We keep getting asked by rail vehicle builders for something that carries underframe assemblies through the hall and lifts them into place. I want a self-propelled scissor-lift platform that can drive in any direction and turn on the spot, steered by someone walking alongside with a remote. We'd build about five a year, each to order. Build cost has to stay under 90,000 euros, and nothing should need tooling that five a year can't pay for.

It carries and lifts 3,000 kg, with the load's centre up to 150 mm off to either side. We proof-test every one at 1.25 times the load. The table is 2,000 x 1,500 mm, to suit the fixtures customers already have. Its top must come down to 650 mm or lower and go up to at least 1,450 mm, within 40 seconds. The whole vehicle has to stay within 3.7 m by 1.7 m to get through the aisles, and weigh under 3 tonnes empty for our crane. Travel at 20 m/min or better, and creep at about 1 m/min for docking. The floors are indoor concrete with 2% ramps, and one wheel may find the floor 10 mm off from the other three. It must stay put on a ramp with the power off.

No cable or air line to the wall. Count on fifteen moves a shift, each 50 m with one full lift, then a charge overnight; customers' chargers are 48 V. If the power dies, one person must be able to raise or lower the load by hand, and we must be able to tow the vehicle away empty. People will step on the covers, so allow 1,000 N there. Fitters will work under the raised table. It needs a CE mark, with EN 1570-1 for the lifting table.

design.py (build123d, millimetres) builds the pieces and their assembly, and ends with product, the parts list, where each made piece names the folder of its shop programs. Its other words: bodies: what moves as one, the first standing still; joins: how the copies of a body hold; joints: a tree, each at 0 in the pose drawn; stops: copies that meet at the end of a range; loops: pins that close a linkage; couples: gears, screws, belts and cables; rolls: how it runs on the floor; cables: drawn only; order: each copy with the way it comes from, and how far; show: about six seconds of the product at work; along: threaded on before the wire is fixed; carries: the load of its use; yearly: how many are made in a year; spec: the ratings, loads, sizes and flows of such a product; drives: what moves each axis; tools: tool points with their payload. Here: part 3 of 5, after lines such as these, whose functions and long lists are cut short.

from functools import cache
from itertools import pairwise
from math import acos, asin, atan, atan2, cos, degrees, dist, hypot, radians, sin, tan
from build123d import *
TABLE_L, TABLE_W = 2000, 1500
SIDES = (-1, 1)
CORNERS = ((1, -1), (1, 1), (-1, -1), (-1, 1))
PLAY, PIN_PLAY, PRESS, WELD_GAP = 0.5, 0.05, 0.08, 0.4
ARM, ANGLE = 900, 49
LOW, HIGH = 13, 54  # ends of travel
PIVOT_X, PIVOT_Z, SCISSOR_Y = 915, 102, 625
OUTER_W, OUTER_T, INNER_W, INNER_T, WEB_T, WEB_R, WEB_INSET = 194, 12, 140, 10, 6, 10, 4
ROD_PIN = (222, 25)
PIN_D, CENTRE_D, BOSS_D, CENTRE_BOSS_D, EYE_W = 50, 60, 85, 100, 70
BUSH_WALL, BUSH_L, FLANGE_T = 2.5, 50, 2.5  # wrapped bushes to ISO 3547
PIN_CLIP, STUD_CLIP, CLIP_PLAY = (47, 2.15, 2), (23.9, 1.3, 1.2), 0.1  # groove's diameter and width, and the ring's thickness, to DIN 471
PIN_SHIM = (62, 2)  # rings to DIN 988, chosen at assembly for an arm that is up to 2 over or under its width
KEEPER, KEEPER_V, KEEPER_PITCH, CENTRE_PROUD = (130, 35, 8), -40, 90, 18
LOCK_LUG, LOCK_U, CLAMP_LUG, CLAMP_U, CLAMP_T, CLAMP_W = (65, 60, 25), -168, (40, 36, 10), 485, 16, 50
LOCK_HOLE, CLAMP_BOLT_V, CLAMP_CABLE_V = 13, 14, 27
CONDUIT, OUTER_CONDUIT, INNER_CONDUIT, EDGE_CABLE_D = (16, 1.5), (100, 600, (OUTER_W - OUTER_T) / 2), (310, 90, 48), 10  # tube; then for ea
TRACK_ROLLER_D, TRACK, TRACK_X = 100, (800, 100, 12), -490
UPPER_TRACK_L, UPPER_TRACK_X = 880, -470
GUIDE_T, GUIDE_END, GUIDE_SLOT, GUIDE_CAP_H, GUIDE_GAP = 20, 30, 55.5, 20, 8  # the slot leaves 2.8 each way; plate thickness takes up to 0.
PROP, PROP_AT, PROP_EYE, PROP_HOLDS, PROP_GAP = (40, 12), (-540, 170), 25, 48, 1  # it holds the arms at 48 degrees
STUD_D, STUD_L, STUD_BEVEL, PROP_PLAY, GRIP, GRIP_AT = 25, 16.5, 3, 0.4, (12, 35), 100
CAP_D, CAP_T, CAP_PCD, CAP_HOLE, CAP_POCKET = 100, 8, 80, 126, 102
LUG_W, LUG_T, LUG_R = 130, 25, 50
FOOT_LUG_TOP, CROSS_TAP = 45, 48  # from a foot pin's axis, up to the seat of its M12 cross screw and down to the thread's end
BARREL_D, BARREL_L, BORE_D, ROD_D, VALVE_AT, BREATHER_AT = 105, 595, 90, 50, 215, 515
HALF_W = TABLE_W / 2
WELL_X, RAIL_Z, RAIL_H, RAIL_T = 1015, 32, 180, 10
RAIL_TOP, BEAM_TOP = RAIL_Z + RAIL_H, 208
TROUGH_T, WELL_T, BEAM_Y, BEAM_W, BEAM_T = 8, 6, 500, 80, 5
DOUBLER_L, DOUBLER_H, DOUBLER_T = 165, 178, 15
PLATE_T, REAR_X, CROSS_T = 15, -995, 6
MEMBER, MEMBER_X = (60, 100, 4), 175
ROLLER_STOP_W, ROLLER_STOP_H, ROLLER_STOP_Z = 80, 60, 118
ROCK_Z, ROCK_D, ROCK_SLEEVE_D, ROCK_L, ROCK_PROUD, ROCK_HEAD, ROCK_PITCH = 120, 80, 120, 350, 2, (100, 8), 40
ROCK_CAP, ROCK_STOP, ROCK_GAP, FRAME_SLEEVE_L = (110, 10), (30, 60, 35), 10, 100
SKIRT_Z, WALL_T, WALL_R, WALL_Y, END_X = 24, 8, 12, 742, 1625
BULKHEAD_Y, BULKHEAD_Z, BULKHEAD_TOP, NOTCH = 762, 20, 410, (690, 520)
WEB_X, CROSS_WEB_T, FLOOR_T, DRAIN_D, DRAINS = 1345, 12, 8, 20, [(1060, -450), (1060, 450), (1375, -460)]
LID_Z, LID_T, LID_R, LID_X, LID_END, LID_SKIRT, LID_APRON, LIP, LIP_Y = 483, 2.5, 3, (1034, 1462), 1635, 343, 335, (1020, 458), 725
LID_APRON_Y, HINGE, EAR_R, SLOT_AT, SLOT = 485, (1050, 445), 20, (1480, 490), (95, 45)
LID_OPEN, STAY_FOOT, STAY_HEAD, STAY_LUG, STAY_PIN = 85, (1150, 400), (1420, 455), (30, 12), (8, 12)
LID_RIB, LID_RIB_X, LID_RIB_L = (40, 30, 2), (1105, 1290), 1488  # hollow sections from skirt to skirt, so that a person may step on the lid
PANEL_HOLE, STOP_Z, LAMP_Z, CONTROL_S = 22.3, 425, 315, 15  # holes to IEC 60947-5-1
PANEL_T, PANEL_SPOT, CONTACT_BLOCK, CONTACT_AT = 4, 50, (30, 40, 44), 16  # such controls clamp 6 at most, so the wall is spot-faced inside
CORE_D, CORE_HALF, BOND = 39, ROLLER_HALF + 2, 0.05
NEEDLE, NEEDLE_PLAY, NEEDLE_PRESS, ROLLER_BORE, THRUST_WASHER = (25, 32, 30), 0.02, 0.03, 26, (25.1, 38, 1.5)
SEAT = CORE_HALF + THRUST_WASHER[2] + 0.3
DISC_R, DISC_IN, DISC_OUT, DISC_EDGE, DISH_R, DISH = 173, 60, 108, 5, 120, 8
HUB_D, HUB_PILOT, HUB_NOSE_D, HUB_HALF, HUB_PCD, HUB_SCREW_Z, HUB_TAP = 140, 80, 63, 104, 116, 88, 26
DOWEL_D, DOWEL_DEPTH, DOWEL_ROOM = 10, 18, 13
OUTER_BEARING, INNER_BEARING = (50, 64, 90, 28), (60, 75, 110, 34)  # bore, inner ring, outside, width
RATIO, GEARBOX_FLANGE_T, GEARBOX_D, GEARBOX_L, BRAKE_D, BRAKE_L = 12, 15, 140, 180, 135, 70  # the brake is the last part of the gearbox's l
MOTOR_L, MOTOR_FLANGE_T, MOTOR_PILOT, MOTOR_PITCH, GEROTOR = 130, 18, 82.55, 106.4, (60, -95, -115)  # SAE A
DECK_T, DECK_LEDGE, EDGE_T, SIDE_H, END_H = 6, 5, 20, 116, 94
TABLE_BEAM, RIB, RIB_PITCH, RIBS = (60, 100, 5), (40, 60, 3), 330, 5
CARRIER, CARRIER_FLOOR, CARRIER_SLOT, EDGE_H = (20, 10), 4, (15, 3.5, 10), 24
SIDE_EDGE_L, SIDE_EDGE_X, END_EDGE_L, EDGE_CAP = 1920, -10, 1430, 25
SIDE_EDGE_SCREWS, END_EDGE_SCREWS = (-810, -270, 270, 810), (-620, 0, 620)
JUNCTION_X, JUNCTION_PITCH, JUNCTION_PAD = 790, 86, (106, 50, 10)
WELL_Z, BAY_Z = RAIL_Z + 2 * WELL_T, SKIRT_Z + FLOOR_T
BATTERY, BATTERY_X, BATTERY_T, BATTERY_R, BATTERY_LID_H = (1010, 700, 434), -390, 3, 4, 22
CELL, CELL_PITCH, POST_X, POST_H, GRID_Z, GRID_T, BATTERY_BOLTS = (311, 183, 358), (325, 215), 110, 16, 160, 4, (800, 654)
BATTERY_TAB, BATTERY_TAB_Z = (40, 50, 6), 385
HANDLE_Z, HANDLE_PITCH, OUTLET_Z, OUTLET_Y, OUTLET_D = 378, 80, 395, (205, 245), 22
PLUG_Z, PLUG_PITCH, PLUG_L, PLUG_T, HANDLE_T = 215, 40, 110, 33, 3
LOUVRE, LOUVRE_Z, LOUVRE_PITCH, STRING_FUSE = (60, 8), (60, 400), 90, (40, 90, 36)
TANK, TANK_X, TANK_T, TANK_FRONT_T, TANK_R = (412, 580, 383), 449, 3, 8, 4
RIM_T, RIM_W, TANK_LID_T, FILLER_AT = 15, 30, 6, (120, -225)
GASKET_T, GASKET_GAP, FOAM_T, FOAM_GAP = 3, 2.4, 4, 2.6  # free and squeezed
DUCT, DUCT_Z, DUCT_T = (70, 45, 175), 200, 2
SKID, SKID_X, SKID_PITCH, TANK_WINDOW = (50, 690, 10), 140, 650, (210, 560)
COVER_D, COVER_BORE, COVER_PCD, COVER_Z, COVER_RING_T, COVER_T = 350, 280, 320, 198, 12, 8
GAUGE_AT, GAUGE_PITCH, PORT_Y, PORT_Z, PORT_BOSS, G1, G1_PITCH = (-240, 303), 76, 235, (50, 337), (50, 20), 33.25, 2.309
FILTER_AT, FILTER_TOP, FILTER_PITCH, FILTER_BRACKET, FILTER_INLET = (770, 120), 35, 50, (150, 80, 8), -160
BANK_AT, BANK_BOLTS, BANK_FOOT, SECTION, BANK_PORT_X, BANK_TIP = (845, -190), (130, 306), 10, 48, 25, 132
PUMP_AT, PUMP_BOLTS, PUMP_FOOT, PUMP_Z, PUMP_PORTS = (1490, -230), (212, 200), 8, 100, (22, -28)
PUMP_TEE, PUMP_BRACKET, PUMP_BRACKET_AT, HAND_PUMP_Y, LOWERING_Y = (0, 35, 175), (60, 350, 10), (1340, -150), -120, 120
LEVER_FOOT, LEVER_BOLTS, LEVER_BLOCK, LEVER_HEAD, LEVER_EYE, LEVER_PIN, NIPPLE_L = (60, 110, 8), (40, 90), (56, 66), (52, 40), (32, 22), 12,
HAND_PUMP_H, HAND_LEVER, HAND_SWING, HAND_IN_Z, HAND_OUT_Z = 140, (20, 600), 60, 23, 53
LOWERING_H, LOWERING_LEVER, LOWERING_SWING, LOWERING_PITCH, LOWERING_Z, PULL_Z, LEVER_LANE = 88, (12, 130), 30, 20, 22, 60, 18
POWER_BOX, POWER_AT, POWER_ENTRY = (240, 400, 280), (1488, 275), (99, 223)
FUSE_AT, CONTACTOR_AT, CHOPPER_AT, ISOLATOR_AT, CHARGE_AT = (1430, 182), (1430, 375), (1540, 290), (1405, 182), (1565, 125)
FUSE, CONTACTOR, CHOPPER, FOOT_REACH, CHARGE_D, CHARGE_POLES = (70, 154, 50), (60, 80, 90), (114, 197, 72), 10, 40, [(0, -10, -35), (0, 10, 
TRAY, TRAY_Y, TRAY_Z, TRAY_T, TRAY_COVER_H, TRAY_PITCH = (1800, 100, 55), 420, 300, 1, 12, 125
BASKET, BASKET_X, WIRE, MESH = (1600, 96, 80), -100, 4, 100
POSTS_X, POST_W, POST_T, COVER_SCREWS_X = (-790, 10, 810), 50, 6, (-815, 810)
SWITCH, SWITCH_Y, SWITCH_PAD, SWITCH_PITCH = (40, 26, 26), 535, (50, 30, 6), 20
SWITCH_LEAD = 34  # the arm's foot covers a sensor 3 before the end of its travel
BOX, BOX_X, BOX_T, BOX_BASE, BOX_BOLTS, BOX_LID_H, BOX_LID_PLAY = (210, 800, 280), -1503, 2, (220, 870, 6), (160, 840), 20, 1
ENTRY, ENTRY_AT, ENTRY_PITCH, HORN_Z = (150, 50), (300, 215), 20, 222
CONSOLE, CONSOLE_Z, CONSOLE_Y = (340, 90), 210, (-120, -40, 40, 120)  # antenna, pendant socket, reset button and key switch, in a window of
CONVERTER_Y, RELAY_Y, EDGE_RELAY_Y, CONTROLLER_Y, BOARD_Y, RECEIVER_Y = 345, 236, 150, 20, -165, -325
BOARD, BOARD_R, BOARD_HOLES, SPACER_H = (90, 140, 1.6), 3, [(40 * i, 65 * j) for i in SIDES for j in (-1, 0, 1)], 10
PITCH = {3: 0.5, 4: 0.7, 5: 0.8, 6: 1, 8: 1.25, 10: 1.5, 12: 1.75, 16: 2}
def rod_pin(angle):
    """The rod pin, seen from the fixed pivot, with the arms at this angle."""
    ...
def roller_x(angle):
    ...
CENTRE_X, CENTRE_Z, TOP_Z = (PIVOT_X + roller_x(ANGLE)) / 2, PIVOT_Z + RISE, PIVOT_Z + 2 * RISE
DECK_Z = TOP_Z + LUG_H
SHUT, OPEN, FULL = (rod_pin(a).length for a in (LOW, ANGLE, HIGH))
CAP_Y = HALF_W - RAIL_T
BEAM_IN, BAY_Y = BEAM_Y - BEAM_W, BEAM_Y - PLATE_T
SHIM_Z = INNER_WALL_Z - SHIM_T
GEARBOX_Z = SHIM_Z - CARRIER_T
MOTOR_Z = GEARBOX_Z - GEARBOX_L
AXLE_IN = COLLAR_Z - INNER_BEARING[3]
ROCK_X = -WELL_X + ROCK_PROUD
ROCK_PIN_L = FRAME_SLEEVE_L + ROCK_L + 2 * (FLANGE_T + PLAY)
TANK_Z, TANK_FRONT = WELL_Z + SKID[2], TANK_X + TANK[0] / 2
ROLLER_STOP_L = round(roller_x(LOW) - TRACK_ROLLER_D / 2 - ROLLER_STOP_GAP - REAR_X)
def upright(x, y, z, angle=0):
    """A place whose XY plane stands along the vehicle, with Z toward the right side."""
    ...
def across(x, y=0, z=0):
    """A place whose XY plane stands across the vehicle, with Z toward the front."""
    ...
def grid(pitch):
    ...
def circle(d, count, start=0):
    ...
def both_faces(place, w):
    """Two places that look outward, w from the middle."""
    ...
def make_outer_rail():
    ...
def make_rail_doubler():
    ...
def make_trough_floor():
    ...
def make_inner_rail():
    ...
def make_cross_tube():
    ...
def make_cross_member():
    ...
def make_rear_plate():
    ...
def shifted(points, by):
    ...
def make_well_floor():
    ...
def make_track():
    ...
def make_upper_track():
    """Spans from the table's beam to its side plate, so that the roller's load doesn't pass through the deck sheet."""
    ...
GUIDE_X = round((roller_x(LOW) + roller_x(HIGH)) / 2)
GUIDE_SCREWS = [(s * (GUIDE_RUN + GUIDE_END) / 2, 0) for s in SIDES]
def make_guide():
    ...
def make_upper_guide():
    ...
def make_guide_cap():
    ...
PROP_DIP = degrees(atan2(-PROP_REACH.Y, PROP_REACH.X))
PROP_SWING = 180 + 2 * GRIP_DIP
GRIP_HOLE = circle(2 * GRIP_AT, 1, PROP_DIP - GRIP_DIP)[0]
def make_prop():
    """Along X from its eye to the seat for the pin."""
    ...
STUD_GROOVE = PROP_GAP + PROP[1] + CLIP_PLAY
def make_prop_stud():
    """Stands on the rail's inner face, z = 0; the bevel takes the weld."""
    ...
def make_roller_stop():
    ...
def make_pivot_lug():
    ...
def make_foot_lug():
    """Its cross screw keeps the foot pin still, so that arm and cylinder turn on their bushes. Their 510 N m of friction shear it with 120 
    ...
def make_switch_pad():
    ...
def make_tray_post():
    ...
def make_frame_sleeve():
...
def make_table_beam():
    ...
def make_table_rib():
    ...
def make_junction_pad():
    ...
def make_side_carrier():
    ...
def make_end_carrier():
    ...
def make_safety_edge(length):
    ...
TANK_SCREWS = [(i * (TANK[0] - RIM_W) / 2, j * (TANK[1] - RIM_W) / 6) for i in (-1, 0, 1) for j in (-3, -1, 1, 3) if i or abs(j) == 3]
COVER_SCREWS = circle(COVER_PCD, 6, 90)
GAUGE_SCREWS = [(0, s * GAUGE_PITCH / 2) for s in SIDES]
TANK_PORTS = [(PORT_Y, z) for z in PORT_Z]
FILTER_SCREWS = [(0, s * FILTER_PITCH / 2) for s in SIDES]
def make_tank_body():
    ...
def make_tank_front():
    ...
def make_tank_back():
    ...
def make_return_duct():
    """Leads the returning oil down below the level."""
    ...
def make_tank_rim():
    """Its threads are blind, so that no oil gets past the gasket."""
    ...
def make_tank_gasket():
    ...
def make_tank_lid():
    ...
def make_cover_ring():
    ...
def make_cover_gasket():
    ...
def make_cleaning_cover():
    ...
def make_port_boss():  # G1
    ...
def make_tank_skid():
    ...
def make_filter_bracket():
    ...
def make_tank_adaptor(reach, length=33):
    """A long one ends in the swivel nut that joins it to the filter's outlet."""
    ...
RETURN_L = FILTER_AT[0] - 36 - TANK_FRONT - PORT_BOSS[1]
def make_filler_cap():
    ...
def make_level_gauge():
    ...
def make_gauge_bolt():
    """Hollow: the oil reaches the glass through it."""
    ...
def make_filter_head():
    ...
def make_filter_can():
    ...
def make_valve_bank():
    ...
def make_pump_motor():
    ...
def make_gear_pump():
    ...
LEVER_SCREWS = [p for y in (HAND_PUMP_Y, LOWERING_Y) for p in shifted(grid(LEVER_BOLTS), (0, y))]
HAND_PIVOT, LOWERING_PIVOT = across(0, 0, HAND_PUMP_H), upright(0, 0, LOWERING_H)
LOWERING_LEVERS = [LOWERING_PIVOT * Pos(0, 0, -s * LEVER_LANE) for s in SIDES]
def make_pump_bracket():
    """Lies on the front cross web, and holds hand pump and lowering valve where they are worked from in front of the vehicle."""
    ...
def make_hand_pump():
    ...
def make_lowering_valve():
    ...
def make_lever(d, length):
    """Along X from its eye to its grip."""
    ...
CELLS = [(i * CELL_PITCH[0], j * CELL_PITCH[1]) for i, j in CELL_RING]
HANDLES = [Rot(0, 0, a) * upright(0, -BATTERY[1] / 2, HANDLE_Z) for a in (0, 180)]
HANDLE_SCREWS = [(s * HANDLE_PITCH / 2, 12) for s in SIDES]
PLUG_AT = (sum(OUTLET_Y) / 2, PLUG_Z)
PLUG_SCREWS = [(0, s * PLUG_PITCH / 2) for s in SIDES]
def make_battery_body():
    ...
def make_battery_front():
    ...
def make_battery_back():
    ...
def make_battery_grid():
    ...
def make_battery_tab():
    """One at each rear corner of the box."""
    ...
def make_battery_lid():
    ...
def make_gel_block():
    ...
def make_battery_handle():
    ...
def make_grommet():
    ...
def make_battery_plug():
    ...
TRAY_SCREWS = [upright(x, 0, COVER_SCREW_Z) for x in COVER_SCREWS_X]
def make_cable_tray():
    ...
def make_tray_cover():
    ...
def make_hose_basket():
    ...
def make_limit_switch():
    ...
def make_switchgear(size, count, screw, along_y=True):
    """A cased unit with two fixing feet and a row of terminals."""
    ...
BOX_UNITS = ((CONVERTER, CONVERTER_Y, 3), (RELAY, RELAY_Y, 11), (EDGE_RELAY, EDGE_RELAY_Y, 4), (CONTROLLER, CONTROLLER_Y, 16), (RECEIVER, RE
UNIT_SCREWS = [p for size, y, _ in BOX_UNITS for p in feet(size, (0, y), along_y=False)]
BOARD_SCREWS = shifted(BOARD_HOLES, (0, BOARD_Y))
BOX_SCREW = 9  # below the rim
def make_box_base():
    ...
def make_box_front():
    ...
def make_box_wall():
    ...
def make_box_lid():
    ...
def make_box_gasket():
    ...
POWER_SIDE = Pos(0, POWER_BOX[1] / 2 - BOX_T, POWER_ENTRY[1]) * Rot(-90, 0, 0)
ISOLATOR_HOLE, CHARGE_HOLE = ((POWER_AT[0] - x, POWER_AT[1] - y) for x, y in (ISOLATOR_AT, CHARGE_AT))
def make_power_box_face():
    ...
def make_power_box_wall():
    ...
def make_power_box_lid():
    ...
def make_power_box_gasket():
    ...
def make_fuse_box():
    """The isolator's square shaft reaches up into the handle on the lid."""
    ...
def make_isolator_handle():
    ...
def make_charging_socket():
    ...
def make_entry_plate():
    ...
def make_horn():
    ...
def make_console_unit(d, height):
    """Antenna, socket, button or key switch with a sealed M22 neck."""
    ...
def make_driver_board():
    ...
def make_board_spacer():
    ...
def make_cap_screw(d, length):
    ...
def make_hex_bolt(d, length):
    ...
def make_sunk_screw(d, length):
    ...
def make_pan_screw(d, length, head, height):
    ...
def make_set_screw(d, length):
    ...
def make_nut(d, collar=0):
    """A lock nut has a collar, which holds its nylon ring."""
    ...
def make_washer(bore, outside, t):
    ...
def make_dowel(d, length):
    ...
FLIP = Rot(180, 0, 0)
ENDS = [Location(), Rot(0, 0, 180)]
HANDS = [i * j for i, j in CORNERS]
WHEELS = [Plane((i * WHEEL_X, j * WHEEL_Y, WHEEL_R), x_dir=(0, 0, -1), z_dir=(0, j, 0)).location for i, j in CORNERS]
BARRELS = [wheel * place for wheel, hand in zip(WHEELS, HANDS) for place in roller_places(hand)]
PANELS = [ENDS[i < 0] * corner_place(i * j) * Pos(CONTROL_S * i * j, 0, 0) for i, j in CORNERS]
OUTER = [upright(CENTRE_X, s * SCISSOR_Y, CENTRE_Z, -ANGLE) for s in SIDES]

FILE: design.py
INNER = [upright(CENTRE_X, s * SCISSOR_Y, CENTRE_Z, ANGLE) for s in SIDES]
TILT = degrees(atan2(rod_pin(ANGLE).Y, rod_pin(ANGLE).X))
CYLINDERS = [upright(PIVOT_X, s * SCISSOR_Y, PIVOT_Z, TILT) for s in SIDES]
VALVES = [cylinder * upright(VALVE_AT, -BARREL_D / 2 - 12, 0) for cylinder in CYLINDERS]
CAPS = [Pos(PIVOT_X, s * CAP_Y, z) * Rot(-90 * s, 0, 0) for z in (PIVOT_Z, TOP_Z) for s in SIDES]
LOWER, UPPER = [arm * Pos(-ARM, 0) for arm in INNER], [arm * Pos(-ARM, 0) for arm in OUTER]
ROD_PINS = [arm * Pos(*ROD_PIN) for arm in INNER]
LOWER_PINS, UPPER_PINS = [LOWER[0], LOWER[1] * FLIP], [UPPER[0] * FLIP, UPPER[1]]
ROD_BOSSES = [place * Pos(0, 0, -s * (INNER_GAP - ROD_BOSS_L) / 2) for place in ROD_PINS for s in SIDES]
GUIDES = [*[upright(GUIDE_X, s * (SCISSOR_Y + INNER_W / 2 + GUIDE_GAP + GUIDE_T / 2), PIVOT_Z) for s in SIDES],
          *[upright(GUIDE_X, s * (SCISSOR_Y - OUTER_W / 2 - GUIDE_GAP - GUIDE_T / 2), TOP_Z, 180) for s in SIDES]]
GUIDE_CAPS = [guide * Pos(0, GUIDE_SLOT / 2) * Rot(-90, 0, 0) for guide in GUIDES]
STUDS = [Pos(PROP_AT[0], s * CAP_Y, PROP_AT[1]) * Rot(90 * s, 0, 0) for s in SIDES]
PROPS = [upright(PROP_AT[0], s * (CAP_Y - PROP_GAP - PROP[1] / 2), PROP_AT[1], PROP_SWING - PROP_DIP) for s in SIDES]
GRIPS = [both_faces(prop * Pos(*GRIP_HOLE), -PROP[1] / 2)[s < 0] for prop, s in zip(PROPS, SIDES)]
CLAMPS = [arm * on_back(CLAMP_U) * Pos(0, 0, CLAMP_W) for arm in INNER]
CONDUITS = [arm * along_edge(edges[0], u, lift) * across(0, CONDUIT[0] / 2, w)
            for arm, edges, (u, _, w), lift in ((OUTER[1], OUTER_EDGES, OUTER_CONDUIT, 0), (INNER[1], INNER_EDGES, INNER_CONDUIT, -WEB_INSET))]
MOUTHS = [mouth for place, (_, length, _) in zip(CONDUITS, (OUTER_CONDUIT, INNER_CONDUIT)) for mouth in (place * FLIP, place * Pos(0, 0, length))]
FOOT_LUGS = [upright(PIVOT_X, s * (BEAM_Y + LUG_T / 2), PIVOT_Z) for s in SIDES]
GEARBOXES, MOTORS = [wheel * Pos(0, 0, GEARBOX_Z) for wheel in WHEELS], [wheel * Pos(0, 0, MOTOR_Z) for wheel in WHEELS]
ENCODERS = [motor * Pos(0, 0, -MOTOR_L) for motor in MOTORS]
LID_PIVOTS = [Pos(i * HINGE[0], j * WALL_Y, HINGE[1]) * Rot(-90 * j, 0, 0) for i, j in CORNERS]
STAY_Y, STAY_TILT = BEAM_Y + STAY_PIN[1] / 2, degrees(atan2(STAY_HEAD[1] - STAY_FOOT[1], STAY_HEAD[0] - STAY_FOOT[0]))
STAYS = [ENDS[i < 0] * upright(STAY_FOOT[0], i * j * STAY_Y, STAY_FOOT[1], STAY_TILT) for i, j in CORNERS]
STAY_PINS = [[Pos(i * x, j * (STAY_Y - s * STAY_PIN[1] / 2), z) * Rot(-90 * j * s, 0, 0) for (x, z), s in ((STAY_FOOT, 1), (STAY_HEAD, -1))] for i, j in CORNERS]
SIDE_EDGES = [Pos(SIDE_EDGE_X, s * (HALF_W - EDGE_T / 2), DECK_Z - SIDE_H) for s in SIDES]
END_EDGES = [end * Pos((TABLE_L - EDGE_T) / 2, 0, DECK_Z - END_H) * Rot(0, 0, 90) for end in ENDS]
JUNCTION = Pos(JUNCTION_X, 380, DECK_Z) * FLIP
JUNCTION_BOX = (JUNCTION_PITCH - 2 * FOOT_REACH, 50, 36)
ROCK_PIN = across(ROCK_X + FLANGE_T + PLAY + FRAME_SLEEVE_L, 0, ROCK_Z)
ROCK_SLEEVE = across(ROCK_X - ROCK_L / 2, 0, ROCK_Z)
ROCK_END = ROCK_PIN * Pos(0, 0, -ROCK_PIN_L) * FLIP
SWITCHES = [Pos(round(roller_x(a)) + s * SWITCH_LEAD, SWITCH_Y, RAIL_Z + TROUGH_T + SWITCH_PAD[2]) for a, s in zip((LOW, HIGH), SIDES)]
TRAYS = [Pos(0, s * TRAY_Y, TRAY_Z) for s in SIDES]
TANK_FLOOR, TANK_FACE, TANK_TOP = Pos(TANK_X, 0, TANK_Z), across(TANK_FRONT, 0, TANK_Z), Pos(TANK_X, 0, TANK_Z + TANK[2])
TANK_LID, COVER = TANK_TOP * Pos(0, 0, RIM_T + GASKET_GAP), TANK_FACE * Pos(0, COVER_Z)
ADAPTORS = [TANK_FACE * Pos(*at, PORT_BOSS[1]) for at in TANK_PORTS]
FILTER, BANK, PUMP = Pos(*FILTER_AT, TANK_Z + PORT_Z[1]), Pos(*BANK_AT, WELL_Z), Pos(*PUMP_AT, BAY_Z)
BRACKET = Pos(*PUMP_BRACKET_AT, RAIL_TOP)
HAND_PUMP, LOWERING = (BRACKET * Pos(0, y, PUMP_BRACKET[2]) for y in (HAND_PUMP_Y, LOWERING_Y))
PACK, PACK_FACE = Pos(BATTERY_X, 0, WELL_Z), across(BATTERY_X + BATTERY[0] / 2, 0, WELL_Z)
FUSE_BAY = PACK * Pos(0, 0, GRID_Z + GRID_T)
CABINET = Pos(BOX_X, 0, BAY_Z + BOX_BASE[2])
CABINET_FACE = CABINET * across(BOX[0] / 2 - BOX_T)
CONSOLES = [CABINET * Pos(-BOX[0] / 2, y, CONSOLE_Z) * Rot(0, -90, 0) for y in CONSOLE_Y]
POWER_CASE = Pos(*POWER_AT, BAY_Z) * Rot(0, 0, 180)
POWER_FACE, POWER_LID = POWER_CASE * across(POWER_BOX[0] / 2 - BOX_T), POWER_CASE * Pos(0, 0, POWER_BOX[2] + FOAM_GAP + BOX_T)
ENTRIES = [*[CABINET_FACE * Pos(s * ENTRY_AT[0], ENTRY_AT[1]) for s in SIDES], POWER_FACE * Pos(*POWER_ENTRY), POWER_CASE * POWER_SIDE]
LID_SCREWS = [face for case, size in ((CABINET, BOX), (POWER_CASE, POWER_BOX)) for face in both_faces(case * upright(0, 0, size[2] - BOX_SCREW), size[1] / 2 + BOX_LID_PLAY + BOX_T)]
BOARD_PLACE = CABINET * Pos(0, BOARD_Y, SPACER_H)

if __name__ == "__main__":
    middle, rail_z, floor_z = (WELL_X + REAR_X) / 2, RAIL_Z + RAIL_H / 2, RAIL_Z + TROUGH_T
    lug_w = INNER_W / 2 + FLANGE_T + PLAY + LUG_T / 2
    box_units = [CABINET * Pos(0, y) * make_switchgear(size, count, 4, False) for size, y, count in BOX_UNITS]
    assembly = Compound(children=[
        # Frame
        Pos(0, 0, WELL_Z - WELL_T) * make_well_floor(),  # Well floor-1
        *[Pos(middle, s * (BEAM_Y - BEAM_W / 2), BEAM_TOP - RAIL_H / 2) * make_inner_rail() for s in SIDES],  # Inner rail
        Pos(REAR_X + BEAM_W / 2, 0, BEAM_TOP - RAIL_H / 2) * Rot(0, 0, 90) * make_cross_tube(),  # Cross tube-1
        Pos(MEMBER_X, 0, WELL_Z + MEMBER[1] / 2) * Rot(0, 0, 90) * make_cross_member(),  # Cross member-1
        across(REAR_X - PLATE_T, 0, rail_z) * make_rear_plate(),  # Rear plate-1
        *[Pos(middle, s * (CAP_Y + BEAM_Y) / 2, RAIL_Z) * make_trough_floor() for s in SIDES],  # Trough floor
        *[upright(middle, s * (HALF_W - RAIL_T / 2) + RAIL_T / 2, rail_z) * make_outer_rail() for s in SIDES],  # Outer rail
        *[upright(PIVOT_X, s * (CAP_Y - DOUBLER_T / 2), PIVOT_Z) * make_rail_doubler() for s in SIDES],  # Rail doubler
        *[place * make_foot_lug() for place in FOOT_LUGS],  # Foot lug
        *[place * Pos(0, FOOT_LUG_TOP) * Rot(-90, 0, 0) * make_cap_screw(12, 90) for place in FOOT_LUGS],  # Cross screw
        *[Pos(TRACK_X, s * SCISSOR_Y, floor_z) * make_track() for s in SIDES],  # Track
        *[Pos(REAR_X + ROLLER_STOP_L / 2, s * SCISSOR_Y, ROLLER_STOP_Z - ROLLER_STOP_H / 2) * make_roller_stop() for s in SIDES],  # Roller stop

        *[place * Pos(0, 0, -SWITCH_PAD[2]) * make_switch_pad() for place in SWITCHES],  # Switch pad
        *[Pos(BASKET_X, s * TRAY_Y, BEAM_TOP) * make_hose_basket() for s in SIDES],  # Hose basket
        *[Pos(x, s * TRAY_Y, TRAY_Z) * Rot(0, 0, 90 - 90 * s) * make_tray_post() for s in SIDES for x in POSTS_X],  # Tray post
        ROCK_PIN * Pos(0, 0, -FRAME_SLEEVE_L / 2) * make_frame_sleeve(),  # Frame sleeve-1
        ROCK_PIN * make_rock_pin(),  # Rock pin-1
        ROCK_END * make_rock_cap(),  # Rock cap-1
        *[ROCK_END * Pos(s * ROCK_PITCH / 2, 0, ROCK_CAP[1]) * make_cap_screw(12, 30) for s in SIDES],  # Rock screw
        # End housings
        *[end * across(WELL_X) * make_bulkhead() for end in ENDS],  # Bulkhead
        *[end * make_housing_wall_a() for end in ENDS],  # Housing wall A
        *[end * make_housing_wall_b() for end in ENDS],  # Housing wall B
        across(END_X - WALL_T) * make_end_wall(),  # End wall-1
        ENDS[1] * across(END_X - WALL_T) * make_rear_wall(),  # Rear wall-1
        *[ENDS[i < 0] * upright(0, i * j * (BAY_Y + PLATE_T / 2), 0) * make_inner_wall() for i, j in CORNERS],  # Inner wall
        *[end * across(WEB_X, 0, (BAY_Z + RAIL_TOP) / 2) * make_cross_web() for end in ENDS],  # Cross web
        Pos(0, 0, SKIRT_Z) * make_front_floor(),  # Front floor-1
        ENDS[1] * Pos(0, 0, SKIRT_Z) * make_rear_floor(),  # Rear floor-1
        *[wheel * make_axle_plate() for wheel in WHEELS],  # Axle plate
        ROCK_SLEEVE * make_rock_sleeve(),  # Rock sleeve-1
        *[face * make_rock_bush() for face in both_faces(ROCK_SLEEVE, ROCK_L / 2)],  # Rock bush
        *[Pos(ROCK_STOP[0] / 2 - WELL_X, s * (BULKHEAD_Y - ROCK_STOP[1] / 2), RAIL_TOP + ROCK_GAP) * make_rock_stop() for s in SIDES],  # Rock stop
        *[end * make_lid() for end in ENDS],  # Lid
        *[end * Pos(x, 0, LID_Z - LID_T - LID_RIB[1] / 2) * Rot(0, 0, 90) * make_lid_rib() for end in ENDS for x in LID_RIB_X],  # Lid rib
        *[end * upright(0, s * (HALF_W - LID_T / 2), 0) * make_skirt_trim() for end in ENDS for s in SIDES],  # Skirt trim
        *[end * across(LID_END - LID_T / 2) * make_apron_trim() for end in ENDS],  # Apron trim
        *[ENDS[i < 0] * corner_place(i * j) * Pos(0, 0, -WALL_T / 2) * make_corner_trim() for i, j in CORNERS],  # Corner trim
        *[place * make_shoulder_screw(12, 10) for place in LID_PIVOTS],  # Lid pivot
        *[place * Pos(0, 0, HALF_W - WALL_Y + 0.25) * make_washer(12.1, 18, 1.5) for place in LID_PIVOTS],  # Lid washer
        *[place * Pos(0, 0, -WALL_T) * FLIP * make_nut(10) for place in LID_PIVOTS],  # Lid nut
        *[ENDS[i < 0] * upright(STAY_HEAD[0], i * j * (BEAM_Y + STAY_PIN[1] + STAY_LUG[1] / 2), STAY_HEAD[1]) * make_stay_lug() for i, j in CORNERS],  # Stay lug
        *[place * make_gas_spring_rod() for place in STAYS],  # Gas spring rod
        *[place * Pos(STAY_SHUT, 0) * make_gas_spring_tube() for place in STAYS],  # Gas spring tube
        *[place * make_shoulder_screw(*STAY_PIN) for ends in STAY_PINS for place in ends],  # Stay pin
        *[panel * Pos(0, STOP_Z) * make_stop_label() for panel in PANELS],  # Stop label
        *[panel * Pos(0, STOP_Z) * make_stop_button() for panel in PANELS],  # Stop button
        *[panel * Pos(0, STOP_Z) * make_contact_block() for panel in PANELS],  # Contact block
        *[panel * Pos(0, LAMP_Z) * make_lamp_base() for panel in PANELS],  # Lamp base
        *[panel * Pos(0, LAMP_Z) * make_lamp_dome() for panel in PANELS],  # Lamp dome
        *[panel * Pos(0, z, -PANEL_T) * FLIP * make_panel_nut() for panel in PANELS for z in (STOP_Z, LAMP_Z)],  # Panel nut
        # Wheels and their drives
        *[wheel * make_hub() for wheel in WHEELS],  # Hub
        *[face * make_wheel_disc_a() for wheel, hand in zip(WHEELS, HANDS) if hand > 0 for face in both_faces(wheel, 0)],  # Wheel disc A
        *[face * make_wheel_disc_b() for wheel, hand in zip(WHEELS, HANDS) if hand < 0 for face in both_faces(wheel, 0)],  # Wheel disc B
        *[face * Pos(*DOWEL_AT) * make_dowel(DOWEL_D, 30) for wheel in WHEELS for face in both_faces(wheel, DISC_IN - DOWEL_DEPTH)],  # Hub dowel
        *[face * Pos(*at) * make_cap_screw(12, 50) for wheel in WHEELS for face in both_faces(wheel, HUB_SCREW_Z) for at in HUB_SCREWS],  # Hub screw
        *[place * make_roller_core() for place in BARRELS],  # Roller core
        *[place * make_roller_tyre() for place in BARRELS],  # Roller tyre
        *[face * make_needle_bearing() for place in BARRELS for face in both_faces(place, CORE_HALF - PLAY)],  # Needle bearing
        *[place * make_roller_pin() for place in BARRELS],  # Roller pin
        *[face * make_washer(*THRUST_WASHER) for place in BARRELS for face in both_faces(place, SEAT - THRUST_WASHER[2])],  # Thrust washer
        *[saddle_screw(place, s) * make_cap_screw(8, 30) for place in BARRELS for s in SIDES],  # Saddle screw
        *[wheel * make_axle() for wheel in WHEELS],  # Axle
        *[wheel * KEY_PLACE * make_hub_key() for wheel in WHEELS],  # Hub key
        *[wheel * Pos(0, 0, HUB_HALF) * make_bearing_ring(OUTER_BEARING, True) for wheel in WHEELS],  # Outboard bearing outer
        *[wheel * Pos(0, 0, HUB_HALF) * make_bearing_ring(OUTER_BEARING, False) for wheel in WHEELS],  # Outboard bearing inner
        *[wheel * Pos(0, 0, AXLE_IN) * make_bearing_ring(INNER_BEARING, True) for wheel in WHEELS],  # Inboard bearing outer
        *[wheel * Pos(0, 0, AXLE_IN) * make_bearing_ring(INNER_BEARING, False) for wheel in WHEELS],  # Inboard bearing inner
        *[wheel * make_bearing_housing() for wheel in WHEELS],  # Bearing housing
        *[wheel * Pos(0, 0, SHIM_Z) * make_axle_shim() for wheel in WHEELS],  # Axle shim
        *[place * make_gearbox_case() for place in GEARBOXES],  # Gearbox case
        *[place * make_gearbox_output() for place in GEARBOXES],  # Gearbox output
        *[place * make_gearbox_input() for place in GEARBOXES],  # Gearbox input
        *[place * Pos(*at, -GEARBOX_FLANGE_T) * FLIP * make_cap_screw(12, 55) for place in GEARBOXES for at in CARRIER_SCREWS],  # Gearbox screw
        *[place * make_motor_case() for place in MOTORS],  # Wheel motor case
        *[place * make_motor_shaft() for place in MOTORS],  # Wheel motor shaft
        *[place * Pos(*at, -MOTOR_FLANGE_T) * FLIP * make_cap_screw(12, 35) for place in MOTORS for at in MOTOR_SCREWS],  # Motor screw
        *[place * make_encoder() for place in ENCODERS],  # Wheel encoder
        *[place * make_encoder_hub() for place in ENCODERS],  # Encoder hub
        *[place * Pos(*at, -4) * FLIP * make_cap_screw(5, 12) for place in ENCODERS for at in ENCODER_SCREWS],  # Encoder screw
        # Scissors
        *[arm * Pos(0, 0, -s * (OUTER_W - OUTER_T) / 2) * make_outer_plate() for arm in OUTER for s in SIDES],  # Outer plate
        *[arm * make_head_web() for arm in OUTER],  # Head web
        *[arm * make_head_floor() for arm in OUTER],  # Head floor
        *[arm * make_foot_web() for arm in OUTER],  # Foot web
        *[arm * make_foot_floor() for arm in OUTER],  # Foot floor
        *[face * make_foot_boss() for arm in OUTER for face in both_faces(arm * Pos(ARM, 0), (OUTER_W - FOOT_BOSS_L) / 2)],  # Foot boss
        *[arm * Pos(0, 0, -s * (INNER_W - INNER_T) / 2) * make_inner_plate() for arm in INNER for s in SIDES],  # Inner plate
        *[arm * make_back_web() for arm in INNER],  # Back web
        *[arm * make_lower_web() for arm in INNER],  # Lower web
        *[arm * make_upper_web() for arm in INNER],  # Upper web
        *[arm * make_centre_sleeve() for arm in INNER],  # Centre sleeve
        *[arm * Pos(ARM, 0) * make_top_sleeve() for arm in INNER],  # Top sleeve
        *[place * make_rod_boss() for place in ROD_BOSSES],  # Rod boss
        *[place * upright(0, -(PIN_D - PIN_PLAY) / 2 - 16, 0) * make_set_screw(8, 16) for place in ROD_BOSSES],  # Set screw
        *[arm * on_back(LOCK_U) * Pos(0, 0, INNER_GAP / 2) * make_lock_lug() for arm in INNER],  # Lock lug
        *[place * make_clamp_lug() for place in CLAMPS],  # Clamp lug
        *[place * make_cable_clamp() for place in CLAMPS],  # Cable clamp
        *[place * Pos(0, CLAMP_BOLT_V, CLAMP_T) * make_hex_bolt(8, 25) for place in CLAMPS],  # Clamp bolt
        CONDUITS[0] * make_outer_conduit(),  # Outer conduit-1
        CONDUITS[1] * make_inner_conduit(),  # Inner conduit-1
        *[place * make_conduit_bush() for place in MOUTHS],  # Conduit bush
        *[place * make_lower_roller() for place in LOWER],  # Lower roller
        *[place * make_upper_roller() for place in UPPER],  # Upper roller
        *[face * make_pivot_bush() for arm in OUTER for face in both_faces(arm * Pos(ARM, 0), OUTER_W / 2)],  # Pivot bush
        *[face * make_pivot_bush() for arm in INNER for face in both_faces(arm * Pos(ARM, 0), INNER_W / 2)],  # Pivot bush
        *[face * make_pivot_bush() for place in LOWER for face in both_faces(place, LOWER_ROLLER_L / 2)],  # Pivot bush
        *[face * make_pivot_bush() for place in UPPER for face in both_faces(place, UPPER_ROLLER_L / 2)],  # Pivot bush
        *[face * make_centre_bush() for arm in INNER for face in both_faces(arm, CENTRE_SLEEVE_L / 2)],  # Centre bush
        *[arm * make_centre_pin() for arm in OUTER],  # Centre pin
        *[arm * Pos(0, 0, OUTER_W / 2) * make_keeper_plate() for arm in OUTER],  # Keeper plate
        *[arm * Pos(*at, OUTER_W / 2 + KEEPER[2]) * make_hex_bolt(10, 20) for arm in OUTER for at in KEEPER_BOLTS],  # Keeper bolt
        *[place * make_lower_pin() for place in LOWER_PINS],  # Lower pin
        *[place * make_rod_pin() for place in ROD_PINS],  # Rod pin
        *[place * make_upper_pin() for place in UPPER_PINS],  # Upper pin
        *[place * FLIP * Pos(0, 0, INNER_W / 2) * make_washer(PIN_D + 0.1, *PIN_SHIM) for place in ROD_PINS],  # Pin shim
        *[place * FLIP * Pos(0, 0, ROD_GROOVE) * make_circlip(PIN_CLIP) for place in ROD_PINS],  # Circlip
        *[place * make_guide() for place in GUIDES[:2]],  # Guide
        *[place * make_upper_guide() for place in GUIDES[2:]],  # Upper guide
        *[place * make_guide_cap() for place in GUIDE_CAPS],  # Guide cap
        *[place * Pos(*at, GUIDE_CAP_H) * make_cap_screw(10, 35) for place in GUIDE_CAPS for at in GUIDE_SCREWS],  # Guide screw
        *[place * make_prop_stud() for place in STUDS],  # Prop stud
        *[place * make_prop() for place in PROPS],  # Prop
        *[place * make_dowel(*GRIP) for place in GRIPS],  # Prop grip
        *[place * Pos(0, 0, STUD_GROOVE) * make_circlip(STUD_CLIP) for place in STUDS],  # Prop clip
        *[cap * Pos(0, 0, -PLAY) * make_pivot_pin() for cap in CAPS],  # Pivot pin
        *[cap * make_pivot_cap() for cap in CAPS],  # Pivot cap
        *[cap * Pos(*at, CAP_T) * make_sunk_screw(4, 16) for cap in CAPS for at in circle(CAP_PCD, 4)],  # Cap screw
        *[place * make_cylinder_barrel() for place in CYLINDERS],  # Cylinder barrel
        *[place * Pos(OPEN, 0) * make_cylinder_rod() for place in CYLINDERS],  # Cylinder rod
        *[place * Pos(x, 0) * make_eye_bush() for place in CYLINDERS for x in (0, OPEN)],  # Eye bush
        *[place * upright(BREATHER_AT, -BARREL_D / 2 - 14, 0) * make_breather() for place in CYLINDERS],  # Breather
        *[place * make_holding_valve() for place in VALVES],  # Holding valve
        *[place * make_limit_switch() for place in SWITCHES],  # Limit switch
        *[place * Pos(s * SWITCH_PITCH / 2, 0, SWITCH[2]) * make_cap_screw(4, 30) for place in SWITCHES for s in SIDES],  # Switch screw
        # Table
        Pos(0, 0, DECK_Z) * make_deck(),  # Deck-1
        upright(0, -HALF_W, DECK_Z) * make_table_side_right(),  # Table side right-1
        upright(0, HALF_W, DECK_Z) * make_table_side_left(),  # Table side left-1
        *[end * across((TABLE_L - EDGE_T) / 2, 0, DECK_Z) * make_table_end() for end in ENDS],  # Table end
        *[Pos(0, s * (BEAM_Y - TABLE_BEAM[0] / 2), DECK_Z - TABLE_BEAM[1] / 2) * make_table_beam() for s in SIDES],  # Table beam
        *[Pos((k - RIBS // 2) * RIB_PITCH, 0, DECK_Z - RIB[1] / 2) * Rot(0, 0, 90) * make_table_rib() for k in range(RIBS)],  # Table rib
        *[Pos(UPPER_TRACK_X, s * (BEAM_Y + HALF_W - EDGE_T) / 2, DECK_Z - TRACK[2]) * make_upper_track() for s in SIDES],  # Upper track
        *[upright(PIVOT_X, s * SCISSOR_Y + k * lug_w, TOP_Z, 180) * make_pivot_lug() for s in SIDES for k in SIDES],  # Pivot lug
        JUNCTION * make_junction_pad(),  # Junction pad-1
        JUNCTION * Pos(0, 0, JUNCTION_PAD[2]) * make_switchgear(JUNCTION_BOX, 2, 4, False),  # Junction box-1
        *[JUNCTION * Pos(s * JUNCTION_PITCH / 2, 0, JUNCTION_PAD[2] + 4) * make_cap_screw(4, 8) for s in SIDES],  # Unit screw
        *[place * make_side_carrier() for place in SIDE_EDGES],  # Side carrier
        *[place * make_end_carrier() for place in END_EDGES],  # End carrier
        *[place * Pos(x, 0, -CARRIER_FLOOR) * FLIP * make_sunk_screw(4, 12) for place in SIDE_EDGES for x in SIDE_EDGE_SCREWS],  # Carrier screw
        *[place * Pos(x, 0, -CARRIER_FLOOR) * FLIP * make_sunk_screw(4, 12) for place in END_EDGES for x in END_EDGE_SCREWS],  # Carrier screw
        *[place * make_safety_edge(SIDE_EDGE_L) for place in SIDE_EDGES],  # Side safety edge
        *[place * make_safety_edge(END_EDGE_L) for place in END_EDGES],  # End safety edge
        # Hydraulics
        TANK_FLOOR * Pos((TANK_T - TANK_FRONT_T) / 2, 0) * make_tank_body(),  # Tank body-1
        TANK_FACE * Pos(0, 0, -TANK_FRONT_T) * make_tank_front(),  # Tank front-1
        TANK_FACE * Pos(0, 0, -TANK[0]) * make_tank_back(),  # Tank back-1
        Pos(TANK_FRONT - TANK_FRONT_T - DUCT[1], PORT_Y, TANK_Z + DUCT_Z) * Rot(0, 0, -90) * make_return_duct(),  # Return duct-1
        TANK_TOP * make_tank_rim(),  # Tank rim-1
        TANK_TOP * Pos(0, 0, RIM_T) * make_tank_gasket(),  # Tank gasket-1
        TANK_LID * make_tank_lid(),  # Tank lid-1
        *[TANK_LID * Pos(*at, TANK_LID_T) * make_hex_bolt(6, 16) for at in TANK_SCREWS],  # Tank bolt
        TANK_LID * Pos(*FILLER_AT, TANK_LID_T) * make_filler_cap(),  # Filler cap-1
        *[TANK_FLOOR * Pos(s * SKID_X, 0, -SKID[2]) * make_tank_skid() for s in SIDES],  # Tank skid
        COVER * make_cover_ring(),  # Cover ring-1
        COVER * Pos(0, 0, COVER_RING_T) * make_cover_gasket(),  # Cover gasket-1
        COVER * Pos(0, 0, COVER_RING_T + GASKET_GAP) * make_cleaning_cover(),  # Cleaning cover-1
        *[COVER * Pos(*at, COVER_RING_T + GASKET_GAP + COVER_T) * make_hex_bolt(8, 20) for at in COVER_SCREWS],  # Cover bolt
        TANK_FACE * Pos(*GAUGE_AT) * make_level_gauge(),  # Level gauge-1
        *[TANK_FACE * Pos(*at, 18) * make_gauge_bolt() for at in shifted(GAUGE_SCREWS, GAUGE_AT)],  # Gauge bolt
        *[TANK_FACE * Pos(*at) * make_port_boss() for at in TANK_PORTS],  # Port boss
        ADAPTORS[0] * make_tank_adaptor(200),  # Suction strainer-1
        ADAPTORS[1] * make_tank_adaptor(40, RETURN_L),  # Return adaptor-1
        FILTER * Pos(0, 0, FILTER_TOP) * make_filter_bracket(),  # Filter bracket-1
        FILTER * make_filter_head(),  # Filter head-1
        FILTER * make_filter_can(),  # Filter can-1
        BANK * make_valve_bank(),  # Valve bank-1
        PUMP * make_pump_motor(),  # Pump motor-1
        PUMP * make_gear_pump(),  # Gear pump-1
        BRACKET * make_pump_bracket(),  # Pump bracket-1
        HAND_PUMP * make_hand_pump(),  # Hand pump-1
        HAND_PUMP * HAND_PIVOT * make_lever(*HAND_LEVER),  # Hand pump lever-1
        LOWERING * make_lowering_valve(),  # Lowering valve-1
        *[LOWERING * place * make_lever(*LOWERING_LEVER) for place in LOWERING_LEVERS],  # Lowering lever
        *[BRACKET * Pos(*at, PUMP_BRACKET[2] + LEVER_FOOT[2]) * make_cap_screw(6, 16) for at in LEVER_SCREWS],  # Bracket screw
        *[FILTER * Pos(*at, FILTER_TOP + FILTER_BRACKET[2]) * make_hex_bolt(8, 16) for at in FILTER_SCREWS],  # Foot bolt
        *[PUMP * Pos(*at, PUMP_FOOT) * make_hex_bolt(8, 16) for at in grid(PUMP_BOLTS)],  # Foot bolt
        *[TANK_FLOOR * Pos(*at) * make_hex_bolt(6, 16) for at in grid((2 * SKID_X, SKID_PITCH))],  # Floor bolt
        *[BANK * Pos(*at, BANK_FOOT) * make_hex_bolt(6, 16) for at in grid(BANK_BOLTS)],  # Floor bolt
        # Battery
        *[PACK * Pos(*at, BATTERY_T) * make_hex_bolt(6, 10) for at in grid(BATTERY_BOLTS)],  # Battery bolt
        PACK * make_battery_body(),  # Battery body-1
        PACK_FACE * Pos(0, 0, -BATTERY_T) * make_battery_front(),  # Battery front-1
        PACK_FACE * Pos(0, 0, -BATTERY[0]) * make_battery_back(),  # Battery back-1
        *[PACK * Pos(-(BATTERY[0] + BATTERY_TAB[0]) / 2, s * (BATTERY[1] - BATTERY_TAB[1]) / 2, BATTERY_TAB_Z) * make_battery_tab() for s in SIDES],  # Battery tab
        PACK * Pos(0, 0, GRID_Z) * make_battery_grid(),  # Battery grid-1
        PACK * Pos(0, 0, BATTERY[2] + BOX_T) * make_battery_lid(),  # Battery lid-1
        *[PACK * Pos(*at, BATTERY_T) * make_gel_block() for at in CELLS],  # Gel block

        *[PACK * side * make_battery_handle() for side in HANDLES],  # Battery handle
        *[PACK * side * Pos(*at, HANDLE_T) * make_cap_screw(5, 14) for side in HANDLES for at in HANDLE_SCREWS],  # Handle screw
        *[PACK * side * Pos(*at, -BATTERY_T) * FLIP * make_nut(5, 1.5) for side in HANDLES for at in HANDLE_SCREWS],  # Battery nut
        *[PACK_FACE * Pos(y, OUTLET_Z, -BATTERY_T) * make_grommet() for y in OUTLET_Y],  # Grommet
        PACK_FACE * Pos(*PLUG_AT) * make_battery_plug(),  # Battery plug-1
        *[PACK_FACE * Pos(*at, PLUG_T) * make_cap_screw(5, 45) for at in shifted(PLUG_SCREWS, PLUG_AT)],  # Plug screw
        *[PACK_FACE * Pos(*at, -BATTERY_T) * FLIP * make_nut(5, 1.5) for at in shifted(PLUG_SCREWS, PLUG_AT)],  # Battery nut
        FUSE_BAY * make_switchgear(STRING_FUSE, 2, 4, False),  # Battery fuse-1
        *[FUSE_BAY * Pos(*at, 4) * make_cap_screw(4, 8) for at in feet(STRING_FUSE, along_y=False)],  # Fuse screw
        # Electrics
        POWER_CASE * make_power_box_wall(),  # Power box wall-1
        POWER_FACE * make_power_box_face(),  # Power box face-1
        POWER_LID * Pos(0, 0, -BOX_T - FOAM_T) * make_power_box_gasket(),  # Power box gasket-1
        POWER_LID * make_power_box_lid(),  # Power box lid-1
        Pos(*FUSE_AT, BAY_Z) * make_fuse_box(),  # Fuse box-1
        POWER_LID * Pos(*ISOLATOR_HOLE) * make_isolator_handle(),  # Isolator handle-1
        POWER_LID * Pos(*ISOLATOR_HOLE, -BOX_T) * FLIP * make_panel_nut(),  # Panel nut-9
        POWER_LID * Pos(*CHARGE_HOLE) * make_charging_socket(),  # Charging socket-1
        POWER_LID * Pos(*CHARGE_HOLE, -BOX_T) * FLIP * make_panel_nut(CHARGE_D),  # Socket nut-1
        Pos(*CONTACTOR_AT, BAY_Z) * make_switchgear(CONTACTOR, 3, 6),  # Main contactor-1
        Pos(*CHOPPER_AT, BAY_Z) * make_switchgear(CHOPPER, 5, 6),  # Pump controller-1
        *[Pos(*at, BAY_Z + 6) * make_cap_screw(6, 12) for at in GEAR_SCREWS],  # Gear screw
        *[CABINET * Pos(*at) * make_cap_screw(6, 12) for at in grid(BOX_BOLTS)],  # Gear screw
        CABINET * Pos(0, 0, -BOX_BASE[2]) * make_box_base(),  # Box base-1
        CABINET * make_box_wall(),  # Box wall-1
        CABINET_FACE * make_box_front(),  # Box front-1
        CABINET * Pos(0, 0, BOX[2] + FOAM_GAP - FOAM_T) * make_box_gasket(),  # Box gasket-1
        CABINET * Pos(0, 0, BOX[2] + FOAM_GAP + BOX_T) * make_box_lid(),  # Box lid-1
        *[place * make_entry_plate() for place in ENTRIES],  # Entry plate
        CABINET_FACE * Pos(0, HORN_Z, BOX_T) * make_horn(),  # Horn-1
        CONSOLES[0] * make_console_unit(40, 45),  # Antenna-1
        CONSOLES[1] * make_console_unit(32, 24),  # Pendant socket-1
        CONSOLES[2] * make_console_unit(30, 12),  # Reset button-1
        CONSOLES[3] * make_console_unit(30, 24),  # Key switch-1
        *[place * FLIP * make_panel_nut() for place in (CABINET_FACE * Pos(0, HORN_Z), *[unit * Pos(0, 0, -BOX_T) for unit in CONSOLES])],  # Panel nut
        box_units[0],  # Converter-1
        box_units[1],  # Safety relay-1
        box_units[2],  # Edge relay-1
        box_units[3],  # Controller-1
        box_units[4],  # Radio receiver-1
        *[CABINET * Pos(*at, 4) * make_cap_screw(4, 8) for at in UNIT_SCREWS],  # Unit screw
        *[CABINET * Pos(*at) * make_board_spacer() for at in BOARD_SCREWS],  # Board spacer
        BOARD_PLACE * make_driver_board(),  # Driver board-1
        *[BOARD_PLACE * Pos(*at, BOARD[2]) * make_pan_screw(3, 6, 5.6, 2.4) for at in BOARD_HOLES],  # Board screw
        *[tray * make_cable_tray() for tray in TRAYS],  # Cable tray
        *[tray * Pos(x, 0, TRAY_T) * make_pan_screw(6, 8, 10.5, 3.3) for tray in TRAYS for x in POSTS_X],  # Tray screw
        *[tray * make_tray_cover() for tray in TRAYS],  # Tray cover
        *[tray * both_faces(at, TRAY[1] / 2 + TRAY_T)[s > 0] * make_pan_screw(4.2, 9.5, 8, 3.5) for tray, s in zip(TRAYS, SIDES) for at in TRAY_SCREWS],  # Cover screw
        *[face * make_pan_screw(4.2, 9.5, 8, 3.5) for face in LID_SCREWS],  # Cover screw
    ])

# ---------------------------------------------------------------- Pieces
ORANGE, BLUE, SLATE, GREY = "#f85a26 paint", "#0a68b8 paint", "#2e3436 paint", "light grey paint"
S355, S235, ALLOY = "structural steel S355", "mild steel S235", "alloy steel 42CrMo4"


def made(material, finish, *names):
    return {name: {"folder": name.lower().replace(" ", "_"), "material": material, "finish": finish} for name in names}


def bought(what, finish, grams, **more):
    return {"bought": what, "finish": finish, "grams": grams, **more}


def thread(male, d, pitch, start, end):
    return {"male": male, "d": d, "pitch": pitch, "from": list(start), "to": list(end)}


def taps(d, points, z0, z1):
    return [thread(False, d, PITCH[d], (*at, z0), (*at, z1)) for at in points]


def stud(d, pitch, z0, z1):
    return [thread(True, d, pitch, (0, 0, z0), (0, 0, z1))]


CYLINDER = "single-acting hydraulic cylinder 90/50 x 292, 250 bar, with built-in stroke transducer 4-20 mA"
MOTOR = "orbital hydraulic motor 32 cm3, SAE A flange, 25 keyed shaft, with a manual bypass valve between its ports, rear tacho shaft 8 and two M5 for an encoder"
GEARBOX = "two-stage planetary gearbox 12:1, 1000 Nm, SAE A input with spring-applied hydraulic multi-disc brake 70 Nm and release screws, crowned output spline 6x28x34 ISO 14"
ENCODER = "magnetic hollow-shaft encoder 24 V, 1024 pulses, bore 8"
OUTBOARD, INBOARD = "sealed spherical roller bearing 50x90x28", "sealed spherical roller bearing 60x110x34"
POWER_PACK = "pump set: DC motor 48 V 8000 W with tandem gear pump 3 + 11 cm3"  # its own valve unloads the large stage above 120 bar
EMERGENCY_PUMP = "twin hydraulic hand pump: two opposed plungers of 6 cm3 on one 600 lever, each with its own outlet and check valves, 250 bar"
LOWERING_VALVE = "twin manual lowering valve 250 bar: two poppets, each with its own 1.5 l/min flow regulator and its own spring-return lever, which also draws a pull cable"
SPIN_ON, BEACON = "spin-on return filter G1, 10 micron", "LED beacon 24 V 2 W, amber"
GAS_SPRING = "gas spring 8/18 with eyes, stroke 150, 300 N"
TRIM, BRONZE = dict(material="rubber EPDM", flexible=True), dict(material="phosphor bronze")

PIECES = {
    **made(S355, ORANGE, "Well floor", "Inner rail", "Cross tube", "Cross member", "Rear plate", "Trough floor", "Outer rail", "Rail doubler", "Foot lug", "Pivot lug", "Track", "Roller stop",
           "Switch pad", "Prop stud", "Frame sleeve", "Bulkhead", "End wall", "Rear wall", "Inner wall", "Cross web", "Front floor", "Rear floor", "Axle plate", "Rock sleeve", "Rock stop",
           "Outer plate", "Head floor", "Foot floor", "Foot boss", "Inner plate", "Lower web", "Upper web", "Centre sleeve", "Top sleeve", "Rod boss", "Lock lug", "Clamp lug",
           "Keeper plate", "Guide", "Upper guide", "Guide cap", "Prop", "Upper track", "Deck", "Table side right", "Table side left", "Table end", "Table beam", "Table rib", "Junction pad",
           "Lid rib", "Pump bracket"),
    **made(S235, ORANGE, "Housing wall A", "Housing wall B", "Lid", "Stay lug", "Head web", "Foot web", "Back web", "Tray post", "Power box wall", "Power box face", "Outer conduit", "Inner conduit"),
    **made(S235, BLUE, "Tank body", "Tank front", "Tank back", "Tank rim", "Tank lid", "Tank skid", "Port boss", "Filter bracket"),
    **made(S235, "steel", "Return duct"),
    **made(S235, SLATE, "Battery body", "Battery front", "Battery back", "Battery grid", "Battery lid", "Battery tab"),
    **made(S235, GREY, "Box base", "Box wall", "Box front", "Box lid", "Power box lid"),
    **made(S235, "zinc steel", "Rock cap", "Axle shim"),
    **made("case-hardening steel 16MnCr5", "steel", "Roller pin"),
    **made(ALLOY, "steel", "Rock pin", "Axle", "Lower roller", "Upper roller", "Lower pin", "Upper pin", "Pivot pin"),
    **made(ALLOY, ORANGE, "Centre pin", "Rod pin"),
    **made("steel C45", "blackened steel", "Hub"),
    **made("steel C45", "steel", "Roller core"),
    **made("steel C45", "#141c3c paint", "Bearing housing"),
    **made("aluminium 7075-T6", "aluminium", "Wheel disc A", "Wheel disc B"),
    **made("aluminium 6063-T6", "aluminium", "Side carrier", "End carrier"),
    **made("stainless steel 304", "stainless steel", "Pivot cap", "Cover ring"),
    **made(S235, "#55524e paint", "Cleaning cover"),
    **made("rubber NBR", "black rubber", "Tank gasket", "Cover gasket"),
    **made("foam", "black rubber", "Box gasket", "Power box gasket"),
    **made("TPU", "#c9a24a plastic", "Roller tyre"),  # polyurethane of 60 Shore D, hot-cast onto the core and turned to its crown
    **made("FR4", "green", "Driver board"),
    **{name: {"bought": size} for name, size in {
        "Rock screw": "ISO4762 M12x30", "Hub screw": "ISO4762 M12x50", "Gearbox screw": "ISO4762 M12x55", "Motor screw": "ISO4762 M12x35", "Encoder screw": "ISO4762 M5x12",
        "Switch screw": "ISO4762 M4x30", "Unit screw": "ISO4762 M4x8", "Fuse screw": "ISO4762 M4x8", "Handle screw": "ISO4762 M5x14", "Plug screw": "ISO4762 M5x45", "Gear screw": "ISO4762 M6x12",
        "Clamp bolt": "ISO4017 M8x25", "Tank bolt": "ISO4017 M6x16", "Cover bolt": "ISO4017 M8x20", "Foot bolt": "ISO4017 M8x16", "Floor bolt": "ISO4017 M6x16", "Battery bolt": "ISO4017 M6x10",
        "Cap screw": "ISO10642 M4x16", "Carrier screw": "ISO10642 M4x12", "Tray screw": "ISO7380 M6x8", "Board screw": "ISO7045 M3x6", "Cover screw": "TAPPING 4.2x9.5",
        "Guide screw": "ISO4762 M10x35", "Set screw": "ISO4026 M8x16", "Hub dowel": "ISO2338 10x30", "Cross screw": "ISO4762 M12x90", "Bracket screw": "ISO4762 M6x16",
        "Saddle screw": "ISO4762 M8x30", "Prop grip": "ISO2338 12x35", "Battery nut": "ISO7040 M5", "Lid nut": "ISO4032 M10"}.items()},
    "Keeper bolt": {"bought": "ISO4017 M10x20", "finish": ORANGE},
    "Hub key": bought("parallel key DIN 6885 A 16x10x100", "steel", 120),
    "Circlip": bought("circlip DIN 471 50x2", "blackened steel", 10, material="spring steel", flexible=True),
    "Prop clip": bought("circlip DIN 471 25x1.2", "blackened steel", 2, material="spring steel", flexible=True),
    "Pin shim": bought("shim ring DIN 988 50x62x2", "steel", 16),
    "Lid pivot": bought("shoulder screw ISO 7379 12x10, M10", "stainless steel", 35, threads=stud(10, 1.5, 0, -16)),
    "Lid washer": bought("shim ring DIN 988 12x18x1.5", "stainless steel", 2),
    "Stay pin": bought("shoulder screw ISO 7379 8x12, M6", "stainless steel", 12, threads=stud(6, 1, 0, -11)),
    "Gas spring tube": bought(GAS_SPRING, "black paint", 130),
    "Gas spring rod": bought(GAS_SPRING, "chrome", 100),
    "Pivot bush": bought("self-lubricating flanged bronze bush 50x55x50", "bronze", 200, **BRONZE),
    "Eye bush": bought("self-lubricating bronze bush 50x55x70", "bronze", 250, **BRONZE),
    "Centre bush": bought("self-lubricating flanged bronze bush 60x65x50", "bronze", 240, **BRONZE),
    "Rock bush": bought("self-lubricating flanged bronze bush 80x85x50", "bronze", 330, **BRONZE),
    "Board spacer": bought("hexagon spacer M3x10, male-female", "brass", 2, threads=[*stud(3, 0.5, 0, -5), *taps(3, [(0, 0)], SPACER_H, SPACER_H - 7)]),
    "Needle bearing": bought("needle bearing HK 2530-2RS, 25x32x30, sealed both sides and greased for life", "steel", 47),
    "Thrust washer": bought("steel-backed PTFE thrust washer 25x38x1.5", "steel", 7),
    "Outboard bearing outer": bought(OUTBOARD, "black rubber", 450),
    "Outboard bearing inner": bought(OUTBOARD, "steel", 260),
    "Inboard bearing outer": bought(INBOARD, "black rubber", 850),
    "Inboard bearing inner": bought(INBOARD, "steel", 420),
    "Gearbox case": bought(GEARBOX, "#141c3c paint", 11500, threads=taps(12, MOTOR_SCREWS, -GEARBOX_L, 24 - GEARBOX_L)),
    "Gearbox output": bought(GEARBOX, "steel", 3700),
    "Gearbox input": bought(GEARBOX, "steel", 2300),
    "Wheel motor case": bought(MOTOR, SLATE, 4400, threads=taps(5, ENCODER_SCREWS, -MOTOR_L, 12 - MOTOR_L)),
    "Wheel motor shaft": bought(MOTOR, "steel", 1000),
    "Wheel encoder": bought(ENCODER, "black plastic", 120),
    "Encoder hub": bought(ENCODER, "steel", 30),
    "Cylinder barrel": bought(CYLINDER, "#0a80d8 paint", 19000, threads=[thread(False, 16.66, 1.337, (x, -BARREL_D / 2 - top, 0), (x, -BARREL_D / 2, 0)) for x, top in ((VALVE_AT, 12), (BREATHER_AT, 14))]),
    "Cylinder rod": bought(CYLINDER, "chrome", 11500),
    "Breather": bought("breather plug G3/8", "#b0303c plastic", 40, threads=stud(16.66, 1.337, 0, -10)),
    "Holding valve": bought("solenoid load-holding valve G3/8, 350 bar, with hose-burst guard, overload relief and manual override by pull cable, 24 V 20 W", "zinc steel", 1100,
                            threads=stud(16.66, 1.337, 0, -11)),
    "Valve bank": bought("load-sensing proportional valve bank 24 V: four closed-centre motor sections, each with a pressure compensator and limited to 130 bar, twin lift section with a "
                         "compensated spool for each cylinder, relief 250 bar, brake release, a hand-pump inlet for each cylinder, three ports for a lowering valve", "dark grey paint", 22000),
    "Pump motor": bought(POWER_PACK, "black paint", 44000),
    "Gear pump": bought(POWER_PACK, "aluminium", 4300),
    "Hand pump": bought(EMERGENCY_PUMP, "zinc steel", 3600),
    "Hand pump lever": bought(EMERGENCY_PUMP, "zinc steel", 900),
    "Lowering valve": bought(LOWERING_VALVE, "zinc steel", 2600),
    "Lowering lever": bought(LOWERING_VALVE, "#c0281e paint", 200),
    "Filter head": bought(SPIN_ON, "grey paint", 2200, threads=taps(8, FILTER_SCREWS, FILTER_TOP, FILTER_TOP - 12)),
    "Filter can": bought(SPIN_ON, "#e08a14 paint", 700),
    "Filler cap": bought("filler breather M24x1.5", "chrome", 220, threads=stud(24, 1.5, 0, -12)),
    "Level gauge": bought("oil level gauge, 76 centres", "black plastic", 150),
    "Gauge bolt": bought("level gauge's hollow bolt M10 with sealing rings", "zinc steel", 25, threads=stud(10, 1.5, -14, -28)),
    "Suction strainer": bought("tank-mounted suction strainer G1", "zinc steel", 400, threads=stud(G1, G1_PITCH, 0, -16)),
    "Return adaptor": bought("tank return adaptor G1 with swivel nut", "zinc steel", 250, threads=stud(G1, G1_PITCH, 0, -16)),
    "Hose basket": bought("wire mesh tray 100x80, 1600 long", "#d8442a paint", 1400, material=S235),
    "Cable tray": bought("perforated cable tray 100x55, 1800 long", "zinc steel", 2500, material="galvanised steel DX51D"),
    "Tray cover": bought("cable tray cover 100, 1800 long", "zinc steel", 1700, material="galvanised steel DX51D"),
